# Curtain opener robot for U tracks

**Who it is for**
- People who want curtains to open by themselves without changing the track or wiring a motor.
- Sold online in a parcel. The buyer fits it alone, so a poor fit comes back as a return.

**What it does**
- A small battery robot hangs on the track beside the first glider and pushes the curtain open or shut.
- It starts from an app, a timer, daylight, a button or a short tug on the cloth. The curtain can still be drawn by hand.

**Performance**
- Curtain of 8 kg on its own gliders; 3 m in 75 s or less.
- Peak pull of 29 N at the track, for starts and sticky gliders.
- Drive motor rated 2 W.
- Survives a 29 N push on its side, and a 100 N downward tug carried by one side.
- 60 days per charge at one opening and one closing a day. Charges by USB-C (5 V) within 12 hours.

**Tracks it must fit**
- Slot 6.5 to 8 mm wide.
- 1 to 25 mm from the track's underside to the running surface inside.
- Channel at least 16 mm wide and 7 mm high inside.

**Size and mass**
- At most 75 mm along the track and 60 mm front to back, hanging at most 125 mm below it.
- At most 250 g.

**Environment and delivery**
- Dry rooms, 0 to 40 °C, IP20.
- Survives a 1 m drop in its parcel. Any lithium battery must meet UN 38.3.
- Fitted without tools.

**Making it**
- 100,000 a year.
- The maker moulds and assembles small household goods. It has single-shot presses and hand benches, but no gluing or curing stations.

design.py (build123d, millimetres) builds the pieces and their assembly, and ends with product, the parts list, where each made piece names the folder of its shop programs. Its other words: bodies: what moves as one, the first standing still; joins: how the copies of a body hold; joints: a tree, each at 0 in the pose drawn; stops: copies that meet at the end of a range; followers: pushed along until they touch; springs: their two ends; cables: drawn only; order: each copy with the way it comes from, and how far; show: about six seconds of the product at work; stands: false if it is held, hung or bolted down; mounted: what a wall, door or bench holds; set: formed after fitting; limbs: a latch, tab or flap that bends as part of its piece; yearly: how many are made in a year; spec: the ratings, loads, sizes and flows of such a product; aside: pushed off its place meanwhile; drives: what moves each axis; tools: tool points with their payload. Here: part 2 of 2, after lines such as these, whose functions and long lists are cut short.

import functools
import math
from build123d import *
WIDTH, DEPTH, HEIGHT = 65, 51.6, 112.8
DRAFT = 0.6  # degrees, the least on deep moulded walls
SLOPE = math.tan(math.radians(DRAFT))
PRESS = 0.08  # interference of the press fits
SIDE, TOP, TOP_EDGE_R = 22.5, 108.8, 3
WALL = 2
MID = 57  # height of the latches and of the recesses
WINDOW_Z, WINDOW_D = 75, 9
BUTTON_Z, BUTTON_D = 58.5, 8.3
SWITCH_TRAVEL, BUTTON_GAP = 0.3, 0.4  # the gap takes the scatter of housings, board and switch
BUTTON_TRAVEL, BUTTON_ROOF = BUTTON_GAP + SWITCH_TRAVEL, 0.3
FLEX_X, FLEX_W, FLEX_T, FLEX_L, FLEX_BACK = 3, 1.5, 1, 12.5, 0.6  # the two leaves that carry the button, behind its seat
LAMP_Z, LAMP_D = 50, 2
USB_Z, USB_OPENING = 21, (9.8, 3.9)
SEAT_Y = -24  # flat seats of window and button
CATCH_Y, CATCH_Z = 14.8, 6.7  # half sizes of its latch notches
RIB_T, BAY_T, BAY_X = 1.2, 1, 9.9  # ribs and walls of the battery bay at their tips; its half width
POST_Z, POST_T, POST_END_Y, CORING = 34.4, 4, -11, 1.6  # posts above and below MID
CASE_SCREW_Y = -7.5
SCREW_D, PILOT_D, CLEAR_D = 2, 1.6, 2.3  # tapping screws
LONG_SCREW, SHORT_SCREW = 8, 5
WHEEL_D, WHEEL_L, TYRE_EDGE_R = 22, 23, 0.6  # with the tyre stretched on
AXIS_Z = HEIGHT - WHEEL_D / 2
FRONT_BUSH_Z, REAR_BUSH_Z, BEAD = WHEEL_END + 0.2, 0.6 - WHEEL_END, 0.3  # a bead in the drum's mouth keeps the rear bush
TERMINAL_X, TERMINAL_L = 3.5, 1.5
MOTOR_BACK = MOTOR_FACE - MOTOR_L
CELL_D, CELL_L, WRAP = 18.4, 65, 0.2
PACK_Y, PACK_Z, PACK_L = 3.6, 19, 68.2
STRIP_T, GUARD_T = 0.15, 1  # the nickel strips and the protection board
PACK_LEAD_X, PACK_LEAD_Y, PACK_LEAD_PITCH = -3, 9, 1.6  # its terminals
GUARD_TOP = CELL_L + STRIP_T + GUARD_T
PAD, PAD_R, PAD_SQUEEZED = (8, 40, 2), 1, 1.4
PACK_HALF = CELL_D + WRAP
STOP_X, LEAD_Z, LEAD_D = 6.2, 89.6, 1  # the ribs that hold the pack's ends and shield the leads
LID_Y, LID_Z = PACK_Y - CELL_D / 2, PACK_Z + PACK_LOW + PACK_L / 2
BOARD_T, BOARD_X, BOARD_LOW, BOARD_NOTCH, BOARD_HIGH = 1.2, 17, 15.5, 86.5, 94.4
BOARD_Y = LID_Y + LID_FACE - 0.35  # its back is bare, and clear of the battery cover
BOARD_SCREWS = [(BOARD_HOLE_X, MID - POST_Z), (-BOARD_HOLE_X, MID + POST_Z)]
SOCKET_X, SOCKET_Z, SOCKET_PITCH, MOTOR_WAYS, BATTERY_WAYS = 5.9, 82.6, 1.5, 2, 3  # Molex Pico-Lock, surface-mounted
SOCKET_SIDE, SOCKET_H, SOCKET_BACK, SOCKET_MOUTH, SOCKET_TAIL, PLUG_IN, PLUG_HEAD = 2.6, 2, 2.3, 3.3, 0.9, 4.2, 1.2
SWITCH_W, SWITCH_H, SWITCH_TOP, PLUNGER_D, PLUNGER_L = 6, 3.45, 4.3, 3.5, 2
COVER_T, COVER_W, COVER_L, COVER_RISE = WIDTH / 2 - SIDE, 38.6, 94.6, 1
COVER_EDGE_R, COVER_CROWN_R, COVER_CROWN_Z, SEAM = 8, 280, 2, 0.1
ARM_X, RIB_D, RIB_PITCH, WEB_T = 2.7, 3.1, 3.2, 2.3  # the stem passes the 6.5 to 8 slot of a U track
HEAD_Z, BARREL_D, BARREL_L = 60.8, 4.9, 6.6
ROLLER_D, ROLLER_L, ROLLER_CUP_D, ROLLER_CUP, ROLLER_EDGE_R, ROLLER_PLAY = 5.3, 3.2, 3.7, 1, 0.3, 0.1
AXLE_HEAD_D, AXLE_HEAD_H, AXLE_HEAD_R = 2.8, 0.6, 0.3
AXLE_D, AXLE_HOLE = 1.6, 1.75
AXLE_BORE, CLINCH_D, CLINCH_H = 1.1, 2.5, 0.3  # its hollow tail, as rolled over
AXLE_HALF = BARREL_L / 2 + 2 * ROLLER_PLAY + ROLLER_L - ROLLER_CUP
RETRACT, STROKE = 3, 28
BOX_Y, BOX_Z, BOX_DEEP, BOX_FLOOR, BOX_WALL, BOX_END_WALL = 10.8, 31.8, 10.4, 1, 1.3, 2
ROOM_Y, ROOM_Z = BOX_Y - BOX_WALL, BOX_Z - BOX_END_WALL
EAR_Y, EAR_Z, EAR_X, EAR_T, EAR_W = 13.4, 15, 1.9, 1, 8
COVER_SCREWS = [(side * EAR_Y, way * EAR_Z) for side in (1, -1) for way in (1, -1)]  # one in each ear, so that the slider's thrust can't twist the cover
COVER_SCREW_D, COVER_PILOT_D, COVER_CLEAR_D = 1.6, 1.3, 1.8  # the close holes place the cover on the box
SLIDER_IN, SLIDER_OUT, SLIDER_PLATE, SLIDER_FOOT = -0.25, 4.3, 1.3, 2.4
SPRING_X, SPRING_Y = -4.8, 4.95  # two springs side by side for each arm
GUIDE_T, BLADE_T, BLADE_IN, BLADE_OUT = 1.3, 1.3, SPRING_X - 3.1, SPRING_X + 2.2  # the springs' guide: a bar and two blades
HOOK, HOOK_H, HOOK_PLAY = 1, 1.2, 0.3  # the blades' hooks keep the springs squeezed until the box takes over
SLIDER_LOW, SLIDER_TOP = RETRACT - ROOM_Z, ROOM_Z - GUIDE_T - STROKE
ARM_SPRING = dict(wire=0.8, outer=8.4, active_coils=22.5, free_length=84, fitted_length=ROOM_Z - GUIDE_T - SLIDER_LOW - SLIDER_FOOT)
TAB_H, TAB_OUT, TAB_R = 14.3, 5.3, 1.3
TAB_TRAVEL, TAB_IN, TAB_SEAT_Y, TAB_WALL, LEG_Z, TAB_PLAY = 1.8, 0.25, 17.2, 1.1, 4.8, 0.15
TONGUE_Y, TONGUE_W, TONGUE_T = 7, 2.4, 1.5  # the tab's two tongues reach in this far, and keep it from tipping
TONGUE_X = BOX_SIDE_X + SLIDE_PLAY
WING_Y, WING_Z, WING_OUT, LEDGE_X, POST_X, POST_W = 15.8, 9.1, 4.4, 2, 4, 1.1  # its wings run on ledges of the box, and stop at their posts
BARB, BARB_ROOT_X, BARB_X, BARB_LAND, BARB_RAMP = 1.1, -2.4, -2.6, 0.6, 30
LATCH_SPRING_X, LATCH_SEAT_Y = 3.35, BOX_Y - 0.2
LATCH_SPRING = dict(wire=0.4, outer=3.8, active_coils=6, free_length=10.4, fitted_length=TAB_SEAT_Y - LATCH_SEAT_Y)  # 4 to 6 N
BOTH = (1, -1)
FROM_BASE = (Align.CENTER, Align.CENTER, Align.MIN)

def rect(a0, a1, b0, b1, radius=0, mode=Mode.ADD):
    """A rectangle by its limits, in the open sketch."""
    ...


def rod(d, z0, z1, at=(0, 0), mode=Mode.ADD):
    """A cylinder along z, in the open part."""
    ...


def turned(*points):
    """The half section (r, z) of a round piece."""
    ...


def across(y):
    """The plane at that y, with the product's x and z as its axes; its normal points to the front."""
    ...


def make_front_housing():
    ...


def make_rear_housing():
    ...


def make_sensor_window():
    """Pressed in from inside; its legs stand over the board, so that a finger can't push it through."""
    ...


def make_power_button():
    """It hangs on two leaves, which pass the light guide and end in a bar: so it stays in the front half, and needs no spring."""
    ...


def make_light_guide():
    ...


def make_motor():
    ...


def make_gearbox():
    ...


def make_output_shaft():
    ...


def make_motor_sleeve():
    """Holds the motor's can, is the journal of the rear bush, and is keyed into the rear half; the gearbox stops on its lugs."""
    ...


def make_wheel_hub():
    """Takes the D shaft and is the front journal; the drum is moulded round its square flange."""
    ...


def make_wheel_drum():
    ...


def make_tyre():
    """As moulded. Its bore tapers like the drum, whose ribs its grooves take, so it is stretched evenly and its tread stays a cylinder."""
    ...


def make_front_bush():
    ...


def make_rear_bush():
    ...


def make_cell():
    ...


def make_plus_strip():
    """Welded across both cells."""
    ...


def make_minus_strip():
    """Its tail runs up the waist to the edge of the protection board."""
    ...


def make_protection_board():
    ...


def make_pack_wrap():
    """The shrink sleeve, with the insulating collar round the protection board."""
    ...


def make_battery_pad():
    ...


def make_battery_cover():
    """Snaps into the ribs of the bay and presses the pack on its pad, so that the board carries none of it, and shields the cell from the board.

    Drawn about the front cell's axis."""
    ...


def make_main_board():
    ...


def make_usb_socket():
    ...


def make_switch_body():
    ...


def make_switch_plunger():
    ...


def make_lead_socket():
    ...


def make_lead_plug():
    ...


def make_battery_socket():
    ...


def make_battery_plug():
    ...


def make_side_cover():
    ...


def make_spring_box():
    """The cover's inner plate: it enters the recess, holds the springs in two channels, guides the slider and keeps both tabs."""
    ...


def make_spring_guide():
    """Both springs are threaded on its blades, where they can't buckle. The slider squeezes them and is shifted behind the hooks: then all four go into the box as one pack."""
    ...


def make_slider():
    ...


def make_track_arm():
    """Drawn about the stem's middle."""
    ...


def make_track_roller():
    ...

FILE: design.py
def make_roller_axle():
    """A semi-tubular rivet, as set. Its thin tail curls at 300 N, under half of what the shank bears, and the punch's pilot stops on the hole's floor, which keeps the rollers' end play."""
    with BuildPart() as part:
        rod(AXLE_D, -AXLE_HALF, AXLE_HALF)
        rod(AXLE_HEAD_D, AXLE_HALF, AXLE_HALF + AXLE_HEAD_H)
        fillet(part.edges().filter_by(GeomType.CIRCLE).sort_by(Axis.Z)[-1], AXLE_HEAD_R)
        rod(CLINCH_D, -AXLE_HALF - CLINCH_H, -AXLE_HALF)
        rod(AXLE_BORE, -AXLE_HALF - CLINCH_H, CLINCH_H - AXLE_HALF, mode=Mode.SUBTRACT)
        fillet(part.edges().filter_by(GeomType.CIRCLE).group_by(Axis.Z)[0], CLINCH_H - 0.05)
    return part.part


def make_release_tab():
    """The rear tab; the front one is the same piece turned over."""
    half, skirt, leg = TAB_H / 2, BOX_Y + TAB_TRAVEL, CATCH_Y - 0.3
    crest, toe = BARB_X - BARB_LAND, leg - 0.25
    tip = crest - (CATCH_Y + BARB - toe) / math.tan(math.radians(BARB_RAMP))
    with BuildPart() as part:
        with BuildSketch(across(WING_Y)):
            rect(TAB_IN, TAB_OUT, -half, half)
            fillet(vertices().group_by(Axis.X)[-1], TAB_R)
        extrude(amount=WING_Y - COVER_W / 2 - 1, taper=DRAFT)
        with BuildSketch():  # the face follows the cover's edge
            rect(-COVER_T, COVER_T, -COVER_W / 2, COVER_W / 2, COVER_EDGE_R)
        extrude(amount=TAB_H, both=True, mode=Mode.INTERSECT)
        with BuildSketch(across(WING_Y)):  # skirt, and wings that stop it at the box's posts
            rect(TAB_IN, TONGUE_X, -half, half)
            rect(LEDGE_X + TAB_PLAY, WING_OUT, -WING_Z, WING_Z)
        extrude(amount=WING_Y - skirt, taper=DRAFT)
        with BuildSketch(across(WING_Y)):  # tongues: the ramp's push meets the cover's rails within their length
            for way in BOTH:
                rect(TONGUE_X - 0.1, TONGUE_X + TONGUE_T + 0.05, way * (half - TONGUE_W), way * half)
        extrude(amount=WING_Y - TONGUE_Y, taper=DRAFT)
        with BuildSketch(across(skirt)):
            rect(TAB_IN + TAB_WALL - 0.05, TAB_OUT + 2, TONGUE_W - half - 0.1, half - TONGUE_W + 0.1)
        extrude(amount=skirt - TAB_SEAT_Y, taper=DRAFT, mode=Mode.SUBTRACT)
        with BuildSketch():  # leg and barb: the ramp lets the cover click home, a face of 8 degrees locks it
            Polygon((TAB_IN + 0.5, leg), (BARB_ROOT_X, leg), (BARB_X, CATCH_Y + BARB), (crest, CATCH_Y + BARB), (tip, toe), (tip, leg - 1.5), (TAB_IN + 0.5, leg - 1.8), align=None)
        extrude(amount=LEG_Z, both=True)
        grip = (LATCH_SPRING["outer"] + PRESS) / 2 - LATCH_SPRING["wire"]
        with Locations(Location((LATCH_SPRING_X, TAB_SEAT_Y, 0), (90, 0, 0))):  # the spring's end coil grips the root of this spigot
            Cone(grip, grip - 0.3, 2, align=FROM_BASE)
    return part.part


def coil(spring):
    with BuildPart() as part:
        rod(spring["outer"], 0, spring["fitted_length"])
        rod(spring["outer"] - 2 * spring["wire"], 0, spring["fitted_length"], mode=Mode.SUBTRACT)
    return part.part


def make_arm_spring():
    return coil(ARM_SPRING)


def make_latch_spring():
    return coil(LATCH_SPRING)


def make_screw(d, length):
    r, head, top = d / 2, 0.95 * d, 0.83 * d
    with BuildPart() as part:
        revolve(turned((0, -length), (0.1 * d, -length), (r, 0.8 * d - length), (r, 0), (head, 0), (head, head / 2), (0.65 * d, top), (0, top)), Axis.Z)
        with BuildSketch(Plane.XY.offset(top)):
            Rectangle(d, d / 4)
            Rectangle(d / 4, d)
        extrude(amount=-r, mode=Mode.SUBTRACT)
    return part.part


# ---------------------------------------------------------------- places

FRONTWARD = Rot(90, 0, 0)  # a piece's z points to the front
WHEEL = Pos(0, 0, AXIS_Z) * FRONTWARD
BOARD = Pos(0, BOARD_Y, 0) * FRONTWARD
ON_BOARD = BOARD * Pos(0, 0, BOARD_T)
PACK = Pos(0, PACK_Y, PACK_Z)
UNITS = [Rot(0, 0, turn) * Pos(SIDE, 0, MID) for turn in (0, 180)]  # right, left
TURNED_OVER = [Rot(turn, 0, 0) for turn in (0, 180)]
TABS = [unit * over for unit in UNITS for over in TURNED_OVER]
HEADS = [unit * Pos(ARM_X, 0, HEAD_Z) * FRONTWARD for unit in UNITS]
AXLES = [Pos(side * (SIDE + ARM_X), 0, MID + HEAD_Z) * FRONTWARD for side in BOTH]
ROLLERS = [head * over * Pos(0, 0, BARREL_L / 2 + ROLLER_PLAY) for head in HEADS for over in TURNED_OVER]
SOCKETS = [ON_BOARD * Pos(side * SOCKET_X, SOCKET_Z) for side in BOTH]  # motor, battery

if __name__ == "__main__":
    cover, box, slider, arm, roller, axle = make_side_cover(), make_spring_box(), make_slider(), make_track_arm(), make_track_roller(), make_roller_axle()
    tab, guide, arm_spring, latch_spring, cell = make_release_tab(), make_spring_guide(), make_arm_spring(), make_latch_spring(), make_cell()
    long_screw, short_screw = make_screw(SCREW_D, LONG_SCREW), make_screw(COVER_SCREW_D, SHORT_SCREW)
    case_screw_x = SIDE + CASE_SCREW_Y * SLOPE + CLEAR_D * SLOPE
    assembly = Compound(children=[
        Location() * make_rear_housing(),  # Rear housing-1
        Location() * make_front_housing(),  # Front housing-1
        Pos(0, SEAT_Y, WINDOW_Z) * FRONTWARD * make_sensor_window(),  # Sensor window-1
        Pos(0, SEAT_Y, BUTTON_Z) * FRONTWARD * make_power_button(),  # Power button-1
        Pos(0, WALL - DEPTH / 2 + 0.03, LAMP_Z) * FRONTWARD * make_light_guide(),  # Light guide-1
        *[Pos(side * case_screw_x, CASE_SCREW_Y, MID + way * POST_Z) * Rot(0, side * 90, 0) * long_screw for side in BOTH for way in BOTH],  # Housing screw
        WHEEL * make_motor_sleeve(),  # Motor sleeve-1
        WHEEL * make_motor(),  # Motor-1
        WHEEL * make_gearbox(),  # Gearbox-1
        WHEEL * make_output_shaft(),  # Output shaft-1
        WHEEL * make_wheel_hub(),  # Wheel hub-1
        WHEEL * make_wheel_drum(),  # Wheel drum-1
        WHEEL * make_tyre(),  # Tyre-1
        WHEEL * Pos(0, 0, FRONT_BUSH_Z) * make_front_bush(),  # Front bush-1
        WHEEL * Pos(0, 0, REAR_BUSH_Z) * make_rear_bush(),  # Rear bush-1
        PACK * Pos(0, CELL_D / 2) * cell,  # Rear cell-1
        PACK * Pos(0, -CELL_D / 2) * cell,  # Front cell-1
        PACK * Pos(0, 0, CELL_L) * make_plus_strip(),  # Plus strip-1
        PACK * make_minus_strip(),  # Minus strip-1
        PACK * Pos(0, 0, CELL_L + STRIP_T) * make_protection_board(),  # Protection board-1
        PACK * make_pack_wrap(),  # Pack wrap-1
        PACK * Pos(0, PACK_HALF + PAD_SQUEEZED, CELL_L / 2) * FRONTWARD * make_battery_pad(),  # Battery pad-1
        Pos(0, LID_Y, LID_Z) * make_battery_cover(),  # Battery cover-1
        BOARD * make_main_board(),  # Main board-1
        ON_BOARD * Pos(0, USB_Z) * make_usb_socket(),  # USB socket-1
        ON_BOARD * Pos(0, BUTTON_Z) * make_switch_body(),  # Switch body-1
        ON_BOARD * Pos(0, BUTTON_Z) * make_switch_plunger(),  # Switch plunger-1
        SOCKETS[0] * make_lead_socket(),  # Lead socket-1
        SOCKETS[0] * make_lead_plug(),  # Lead plug-1
        SOCKETS[1] * make_battery_socket(),  # Battery socket-1
        SOCKETS[1] * make_battery_plug(),  # Battery plug-1
        *[ON_BOARD * Pos(x, z) * long_screw for x, z in BOARD_SCREWS],  # Board screw
        *[unit * cover for unit in UNITS],  # Side cover
        *[unit * box for unit in UNITS],  # Spring box
        *[unit * Pos(EAR_X, y, z) * Rot(0, -90, 0) * short_screw for unit in UNITS for y, z in COVER_SCREWS],  # Cover screw
        *[unit * slider for unit in UNITS],  # Slider
        *[unit * guide for unit in UNITS],  # Spring guide
        *[unit * Pos(SPRING_X, side * SPRING_Y, SLIDER_LOW + SLIDER_FOOT - 0.05) * arm_spring for unit in UNITS for side in BOTH],  # Arm spring
        *[unit * Pos(ARM_X, 0, 0) * arm for unit in UNITS],  # Track arm
        *[place * axle for place in AXLES],  # Roller axle
        *[place * roller for place in ROLLERS],  # Track roller
        *[place * tab for place in TABS],  # Release tab
        *[place * Pos(LATCH_SPRING_X, TAB_SEAT_Y, 0) * FRONTWARD * latch_spring for place in TABS],  # Latch spring
    ])


def at(place, x=0, y=0, z=0):
    """A point of a placed piece, in the product."""
    return [round(v, 3) for v in (place * Pos(x, y, z)).position]


def side_unit(n, name, out):
    """Bodies, joints, stops, springs and steps of assembly of one side unit; out is 1 on the right and -1 on the left."""
    unit, cover, arm, outward = UNITS[n - 1], f"{name} cover", f"{name} arm", [out, 0, 0]
    box, slider, screws = f"Spring box-{n}", f"Slider-{n}", [f"Cover screw-{4 * n - k}" for k in (3, 2, 1, 0)]
    guide, coils = f"Spring guide-{n}", [f"Arm spring-{2 * n - 1}", f"Arm spring-{2 * n}"]
    bodies = {cover: [f"Side cover-{n}", box, guide, *coils, *screws], arm: [slider, f"Track arm-{n}", f"Roller axle-{n}"]}
    joints = [{"name": arm, "type": "slide", "on": cover, "moves": arm, "at": at(unit, ARM_X), "axis": [0, 0, 1], "range": [-RETRACT, STROKE]}]
    stops = [{"joint": arm, "at": -RETRACT, "between": [slider, box]}, {"joint": arm, "at": STROKE, "between": [slider, guide]}]
    springs = [{"copy": copy, "from": [arm, at(unit, SPRING_X, side * SPRING_Y, SLIDER_LOW + SLIDER_FOOT)], "to": [cover, at(unit, SPRING_X, side * SPRING_Y, ROOM_Z - GUIDE_T)]}
               for copy, side in zip(coils, BOTH)]
    head_steps, tab_steps, pressed, aside = [{"put": [f"Track arm-{n}"]}], [], {}, {}
    for k, back in ((2 * n - 1, out), (2 * n, -out)):
        tab, roller = f"{name} {'rear' if back > 0 else 'front'} tab", f"{name} {'front' if back > 0 else 'rear'} roller"
        bodies |= {tab: [f"Release tab-{k}"], roller: [f"Track roller-{k}"]}
        bodies[cover].append(f"Latch spring-{k}")
        joints += [{"name": tab, "type": "slide", "on": cover, "moves": tab, "at": at(TABS[k - 1], LATCH_SPRING_X, TAB_SEAT_Y), "axis": [0, -back, 0], "range": [0, TAB_TRAVEL]},
                   {"name": roller, "type": "hinge", "on": arm, "moves": roller, "at": at(ROLLERS[k - 1], z=1), "axis": [0, 1, 0]}]
        stops += [{"joint": tab, "at": end, "between": [f"Release tab-{k}", box]} for end in (0, TAB_TRAVEL)]
        springs.append({"copy": f"Latch spring-{k}", "from": [tab, at(TABS[k - 1], LATCH_SPRING_X, TAB_SEAT_Y)], "to": [cover, at(TABS[k - 1], LATCH_SPRING_X, LATCH_SEAT_Y)]})
        head_steps.append({"put": [f"Track roller-{k}"], "from": [0, -back, 0], "travel": 10})
        tab_steps += [{"group": tab, "steps": [{"put": [f"Release tab-{k}"]}, {"put": [f"Latch spring-{k}"], "from": [0, -back, 0], "travel": 12}]},
                      {"put": [f"@{tab}"], "path": [[out * (POST_X - LEDGE_X), 0, 0], [0, back * 14, 0]]}]  # in over the posts, and down behind them
        pressed[tab], aside[f"Release tab-{k}"] = TAB_TRAVEL, [0, -back * TAB_TRAVEL, 0]
    joints.insert(0, {"name": cover, "type": "slide", "on": "body", "moves": cover, "at": at(unit), "axis": outward, "range": [0, BOX_DEEP + 2], "comes_out": True,
                      "after": pressed, "holds_by": [f"Release tab-{2 * n}", "Front housing-1" if out > 0 else "Rear housing-1"]})
    stops.append({"joint": cover, "at": 0, "between": [f"Side cover-{n}", "Rear housing-1"]})
    steps = {"group": cover, "steps": [
        {"put": [box]},
        {"group": f"{name} spring pack", "steps": [{"put": [guide]}, {"put": coils, "from": [0, 0, -1], "travel": 2 * BOX_Z},
                                                  {"put": [slider], "path": [[out * HOOK, 0, 0], [0, 0, -2 * BOX_Z]]}]},
        {"put": [f"@{name} spring pack"], "from": outward, "travel": 20},
        {"group": arm, "steps": head_steps + [{"put": [f"Roller axle-{n}"], "from": [0, -1, 0], "travel": 16}]}, {"put": [f"@{arm}"], "from": outward, "travel": 10},
        *tab_steps, {"put": [f"Side cover-{n}"], "from": outward, "travel": 12}, {"put": screws, "from": [-out, 0, 0], "travel": 20}]}
    return dict(bodies=bodies, joints=joints, stops=stops, springs=springs, steps=steps, aside=aside)


def lead(side, pin, colour, start):
    """A wire from its start, along the shielded channel under the wheel and down into its plug; pin counts the pitches from the plug's middle."""
    x, end = side * (BAY_X - 1.9) + 1.1 * LEAD_D * pin, at(SOCKETS[BOTH.index(side)], pin * SOCKET_PITCH, SOCKET_MOUTH + PLUG_HEAD, SOCKET_H / 2)
    way = [*start(x), ([x, -7, LEAD_Z], [0, -1, 0]), ([end[0], end[1] + 3.2, end[2] + 3.2], [0, -1, 0]), (end, [0, 0, -1])]
    return {"d": LEAD_D, "finish": f"{colour} plastic", "through": [["body", point, direction] for point, direction in way]}


def motor_lead(pin, colour):
    x, y = 2 * pin * TERMINAL_X, TERMINAL_L - MOTOR_BACK - LEAD_D / 2
    return lead(1, pin, colour, lambda lane: [([x, y, AXIS_Z - 0.7], [0, 0, -1]), ([x, y, LEAD_Z + 3.3], [0, 0, -1]), ([x, y - 3.3, LEAD_Z], [0, -1, 0]), ([lane, 0, LEAD_Z], [0, -1, 0])])


def battery_lead(pin, colour):
    start = at(PACK, PACK_LEAD_X + pin * PACK_LEAD_PITCH, PACK_LEAD_Y - 1, GUARD_TOP + 0.7)
    return lead(-1, pin, colour, lambda lane: [(start, [0, -1, 0]), ([start[0], PACK_Y, LEAD_Z - 0.9], [0, -1, 0.3])])


RIGHT, LEFT = side_unit(1, "right", 1), side_unit(2, "left", -1)
WHITE = "#f4f4f2 plastic"
GEARMOTOR = "planetary gear motor 15 mm, 5 V 2 W 375:1, steel gears for 0.6 N m momentary"
BATTERY = "lithium-ion pack 2 x 18650 in parallel 3.7 V 4000 mAh with protection board and 10k thermistor"
SWITCH = "tact switch 6 x 6 x 4.3 12 V 50 mA"
PACK_COPIES = ["Rear cell-1", "Front cell-1", "Plus strip-1", "Minus strip-1", "Protection board-1", "Pack wrap-1"]
BOARD_PARTS = ["USB socket-1", "Switch body-1", "Lead socket-1", "Battery socket-1"]
TO_FRONT, TO_BACK = [0, -1, 0], [0, 1, 0]
BUTTON_SWING = round(math.degrees(BUTTON_TRAVEL / FLEX_L), 2)
RUN = 600
CORNERS = [f"{side} {end}" for side in ("right", "left") for end in ("front", "rear")]

product = {
    "name": "Curtain opener robot, track version",
    "yearly": 100000,
    "pieces": {
        "Rear housing": {"folder": "rear_housing", "material": "ABS", "finish": WHITE},
        "Front housing": {"folder": "front_housing", "material": "ABS", "finish": WHITE},
        "Sensor window": {"folder": "sensor_window", "material": "PC", "finish": "#17191c plastic"},
        "Power button": {"folder": "power_button", "material": "ABS", "finish": WHITE},
        "Light guide": {"folder": "light_guide", "material": "acrylic", "finish": "clear"},
        "Motor sleeve": {"folder": "motor_sleeve", "material": "acetal (POM)", "finish": WHITE},
        "Wheel drum": {"folder": "wheel_drum", "material": "acetal (POM)", "finish": WHITE},
        "Wheel hub": {"folder": "wheel_hub", "material": "sintered steel", "finish": "steel"},
        "Tyre": {"folder": "tyre", "material": "silicone", "finish": "#e6e6e4 plastic"},
        "Front bush": {"folder": "front_bush", "material": "sintered bronze", "finish": "bronze"},
        "Rear bush": {"folder": "rear_bush", "material": "sintered bronze", "finish": "bronze"},
        "Battery pad": {"folder": "battery_pad", "material": "foam", "finish": "black foam"},
        "Battery cover": {"folder": "battery_cover", "material": "ABS", "finish": WHITE},
        "Main board": {"folder": "main_board", "material": "FR4", "finish": "green plastic"},
        "Side cover": {"folder": "side_cover", "material": "ABS", "finish": WHITE},
        "Spring box": {"folder": "spring_box", "material": "ABS", "finish": WHITE},
        "Spring guide": {"folder": "spring_guide", "material": "acetal (POM)", "finish": WHITE},
        "Slider": {"folder": "slider", "material": "acetal (POM)", "finish": WHITE},
        "Track arm": {"folder": "track_arm", "material": "PA6-GF30", "finish": WHITE},
        "Track roller": {"folder": "track_roller", "material": "acetal (POM)", "finish": WHITE},
        "Roller axle": {"folder": "roller_axle", "material": "cold-heading steel C10C", "finish": "blackened steel", "set": True},
        "Release tab": {"folder": "release_tab", "material": "acetal (POM)", "finish": WHITE},
        "Arm spring": {"folder": "arm_spring", "material": "spring steel", "finish": "steel"},
        "Latch spring": {"folder": "latch_spring", "material": "spring steel", "finish": "steel"},
        "Motor": {"bought": GEARMOTOR, "material": "steel", "finish": "zinc steel", "grams": 5.5},
        "Gearbox": {"bought": GEARMOTOR, "material": "steel", "finish": "steel", "grams": 7},
        "Output shaft": {"bought": GEARMOTOR, "material": "steel", "finish": "steel", "grams": 0.8},
        **{name: {"bought": BATTERY, "material": "steel", "finish": "#7d5fb0 plastic", "grams": 43} for name in ("Rear cell", "Front cell")},
        **{name: {"bought": BATTERY, "material": "nickel", "finish": "steel", "grams": 0.2} for name in ("Plus strip", "Minus strip")},
        "Protection board": {"bought": BATTERY, "material": "FR4", "finish": "green plastic", "grams": 1.2},
        "Pack wrap": {"bought": BATTERY, "material": "PVC", "finish": "#2f6fd0 plastic", "grams": 1.8},
        "USB socket": {"bought": "USB-C receptacle, upright, 7.5 high, 5 V 3 A", "material": "stainless steel", "finish": "steel", "inside": "black plastic", "grams": 0.7},
        "Switch body": {"bought": SWITCH, "material": "PA6", "finish": "black plastic", "grams": 0.2},
        "Switch plunger": {"bought": SWITCH, "material": "PA6", "finish": "black plastic", "grams": 0.03},
        "Lead socket": {"bought": "Molex Pico-Lock socket 504050-0291, 2 ways, 3 A", "material": "PA6", "finish": "black plastic", "grams": 0.1},
        "Lead plug": {"bought": "Molex Pico-Lock plug 504051-0201, 2 ways, 3 A", "material": "PA6", "finish": "black plastic", "grams": 0.1},
        "Battery socket": {"bought": "Molex Pico-Lock socket 504050-0391, 3 ways, 3 A", "material": "PA6", "finish": "black plastic", "grams": 0.1},
        "Battery plug": {"bought": "Molex Pico-Lock plug 504051-0301, 3 ways, 3 A", "material": "PA6", "finish": "black plastic", "grams": 0.1},
        "Housing screw": {"bought": f"TAPPING {SCREW_D}x{LONG_SCREW}"},
        "Board screw": {"bought": f"TAPPING {SCREW_D}x{LONG_SCREW}"},
        "Cover screw": {"bought": f"TAPPING {COVER_SCREW_D}x{SHORT_SCREW}"},
    },
    "bodies": {"body": ["Rear housing-1", "Front housing-1"], "wheel": ["Wheel drum-1", "Wheel hub-1", "Tyre-1", "Rear bush-1", "Output shaft-1"],
               "plunger": ["Switch plunger-1"], **RIGHT["bodies"], **LEFT["bodies"]},
    "joins": [["Rear housing-1", "Front housing-1", "snap"], ["Sensor window-1", "Front housing-1", "press"], ["Light guide-1", "Front housing-1", "press"],
              ["Front bush-1", "Front housing-1", "press"], ["Motor-1", "Motor sleeve-1", "press"], ["Rear bush-1", "Wheel drum-1", "snap"],
              ["Wheel drum-1", "Wheel hub-1", "overmould"],
              ["Tyre-1", "Wheel drum-1", "press"],  # stretched on, and keyed by the ribs
              *[[strip, cell, "weld"] for strip in ("Plus strip-1", "Minus strip-1") for cell in ("Rear cell-1", "Front cell-1")],
              *[[strip, "Protection board-1", "solder"] for strip in ("Plus strip-1", "Minus strip-1")],
              ["Battery pad-1", "Rear housing-1", "glue"], ["Battery cover-1", "Rear housing-1", "snap"], ["Power button-1", "Front housing-1", "press"],
              *[[part, "Main board-1", "solder"] for part in BOARD_PARTS],
              *[[f"{kind} plug-1", f"{kind} socket-1", "press"] for kind in ("Lead", "Battery")]],  # the plug's own friction lock
    "joints": [{"name": "wheel", "type": "hinge", "on": "body", "moves": "wheel", "at": at(WHEEL), "axis": [0, 1, 0]},
               {"name": "plunger", "type": "slide", "on": "body", "moves": "plunger", "at": at(ON_BOARD, 0, BUTTON_Z, SWITCH_TOP), "axis": TO_BACK, "range": [0, SWITCH_TRAVEL]},
               *RIGHT["joints"], *LEFT["joints"]],
    "limbs": [{"name": "button", "of": "Power button-1", "box": [[-BUTTON_D, -FLEX_L, -BUTTON_D], [BUTTON_D, BUTTON_D, BUTTON_D]],
               "at": [0, SEAT_Y + FLEX_BACK + FLEX_T / 2, BUTTON_Z - FLEX_L], "axis": [-1, 0, 0], "range": [0, BUTTON_SWING]}],
    "stops": [{"joint": "button", "at": BUTTON_SWING, "between": ["button", "Switch plunger-1"]},
              {"joint": "plunger", "at": SWITCH_TRAVEL, "between": ["Switch plunger-1", "Switch body-1"]}, *RIGHT["stops"], *LEFT["stops"]],
    "followers": [{"joint": "plunger", "between": ["Switch plunger-1", "button"], "toward": -1}],
    "springs": [*RIGHT["springs"], *LEFT["springs"]],
    "drives": [{"joint": "wheel", "by": ["Gearbox-1", "Output shaft-1"], "rated": 0.15, "peak": 0.45, "speed": 420, "brake": False}],
    # The leading arm pushes the first glider; the gliders bear the curtain's 8 kg, and the robot only their friction
    "tools": [{"on": "Track arm-1", "at": at(UNITS[0], ARM_X + WEB_T / 2, 0, HEIGHT - MID), "payload_kg": 8}],

    # Supply rails:
    #   VBUS  5 V, 1 A from the USB-C socket J1; feeds the charger U1, which gives the pack 0.5 A while the pack's thermistor reads 0 to 45 C
    #   VBAT  3.7 V, 2 A from the pack, through the battery lead (plus, minus, thermistor; 3 A) and its socket BT1; the pack's protection board cuts off on a short or a wrong voltage
    #   +5V   5 V, 1.3 A from the boost stage U3 while the controller enables it, else the pack's voltage; feeds the H-bridge Q1 to Q4;
    #         D3 clamps it at about 7 V when a curtain drawn by hand turns the motor
    #   +3V3  3.3 V, 0.25 A from the regulator U2; feeds the controller U4, the radios U5 and U6, lamp and sensors
    # Motor: 0.5 A running, 1.1 A at full pull, 1.3 A stalled, from the bridge (4 A) through J3 and the motor lead (3 A); a shunt tells U4 of a stall,
    # and a tap on each terminal of a tug either way. There is no brake or encoder: U4 counts the way from the motor's speed, which it reads at the taps.
    # Button and lamp are on U4, which opens the bridge when the button is pressed, and wakes the app radio U5.
    # U6 keeps the time by its crystal, room thermistor and battery gauge; all of these sit on the board.
    "cables": [motor_lead(0.5, "red"), motor_lead(-0.5, "black"), battery_lead(1, "red"), battery_lead(0, "black"), battery_lead(-1, "yellow")],
    "order": [
        RIGHT["steps"], LEFT["steps"],
        {"group": "body", "steps": [
            {"put": ["Rear housing-1"]},
            {"group": "wheel", "steps": [
                {"put": ["Motor sleeve-1"]}, {"put": ["Rear bush-1"], "from": TO_FRONT, "travel": 15},
                {"put": ["Motor-1", "Gearbox-1", "Output shaft-1"], "from": TO_FRONT, "travel": 20},
                # hub and drum leave the mould as one
                {"group": "drum", "steps": [{"put": ["Wheel hub-1"]}, {"put": ["Wheel drum-1"], "from": TO_BACK, "travel": 10}, {"put": ["Tyre-1"], "from": TO_FRONT, "travel": 30}]},
                {"put": ["@drum"], "from": TO_FRONT, "travel": 30}]},
            {"put": ["@wheel"], "from": TO_FRONT, "travel": 40},
            {"put": ["Battery pad-1"], "from": TO_FRONT, "travel": 45}, {"put": PACK_COPIES, "from": TO_FRONT, "travel": 45}, {"put": ["Battery cover-1"], "from": TO_FRONT, "travel": 10},
            {"group": "board", "steps": [
                {"put": ["Main board-1"]}, {"put": [*BOARD_PARTS, "Switch plunger-1"], "from": TO_FRONT, "travel": 8}]},
            {"put": ["@board"], "from": TO_FRONT, "travel": 10}, {"put": ["Board screw-1", "Board screw-2"], "from": TO_FRONT, "travel": 15},
            {"put": ["Lead plug-1", "Battery plug-1"], "from": [0, 0, 1], "travel": 30},
            {"group": "front", "steps": [
                {"put": ["Front housing-1"]}, {"put": ["Sensor window-1", "Power button-1", "Light guide-1", "Front bush-1"], "from": TO_BACK, "travel": 30}]},
            # the rear half lies on its back; all that the front half carries is pressed into it
            {"put": ["@front"], "from": TO_FRONT, "travel": 30},
            {"put": ["Housing screw-1", "Housing screw-2"], "from": [1, 0, 0], "travel": 12}, {"put": ["Housing screw-3", "Housing screw-4"], "from": [-1, 0, 0], "travel": 12}]},
        # as in use, the body is latched to one cover and then to the other, and pushes their tabs in on its way
        {"group": "body with right cover", "steps": [{"put": ["@right cover"]}, {"put": ["@body"], "from": [-1, 0, 0], "travel": 15, "aside": RIGHT["aside"]}]},
        {"put": ["@left cover"]}, {"put": ["@body with right cover"], "from": [1, 0, 0], "travel": 15, "aside": LEFT["aside"]}],
    "show": [{"move": {f"{corner} tab": TAB_TRAVEL for corner in CORNERS}, "seconds": 0.25},
             *[{"move": {"right cover": out, "left cover": out}, "seconds": 0.45} for out in (BOX_DEEP + 2, 0)],
             {"move": {f"{corner} tab": 0 for corner in CORNERS}, "seconds": 0.15},
             *[{"move": {"right arm": lift, "left arm": lift}, "seconds": 0.6} for lift in (STROKE, -1)],
             {"move": {"button": BUTTON_SWING}, "seconds": 0.15}, {"move": {"button": 0}, "light": True, "seconds": 0.25},
             *[{"move": {"wheel": turn, **{f"{corner} roller": -round(turn * WHEEL_D / ROLLER_D) for corner in CORNERS}}, "seconds": 1.5, "steady": True} for turn in (RUN, 0)],
             {"move": {"right arm": 0, "left arm": 0}, "seconds": 0.3}],
    "stands": False, "mounted": [f"Track roller-{n}" for n in (1, 2, 3, 4)],  # it hangs by its rollers, which run in the track and are not fixed to it
    "spec": {"size": [WIDTH, DEPTH, None], "grams": 216, "volts": 3.7, "watts": 2, "ip": 20,
             "loads": [{"on": "Track arm-1", "newtons": 29, "way": [-1, 0, 0], "at": at(HEADS[0], BARREL_D / 2)},
                       {"on": "Side cover-1", "newtons": 29, "way": [-1, 0, 0], "at": at(UNITS[0], COVER_T)},
                       {"joint": "right arm", "newtons": 100}, {"joint": "wheel", "newton_metres": 0.45}]},
}
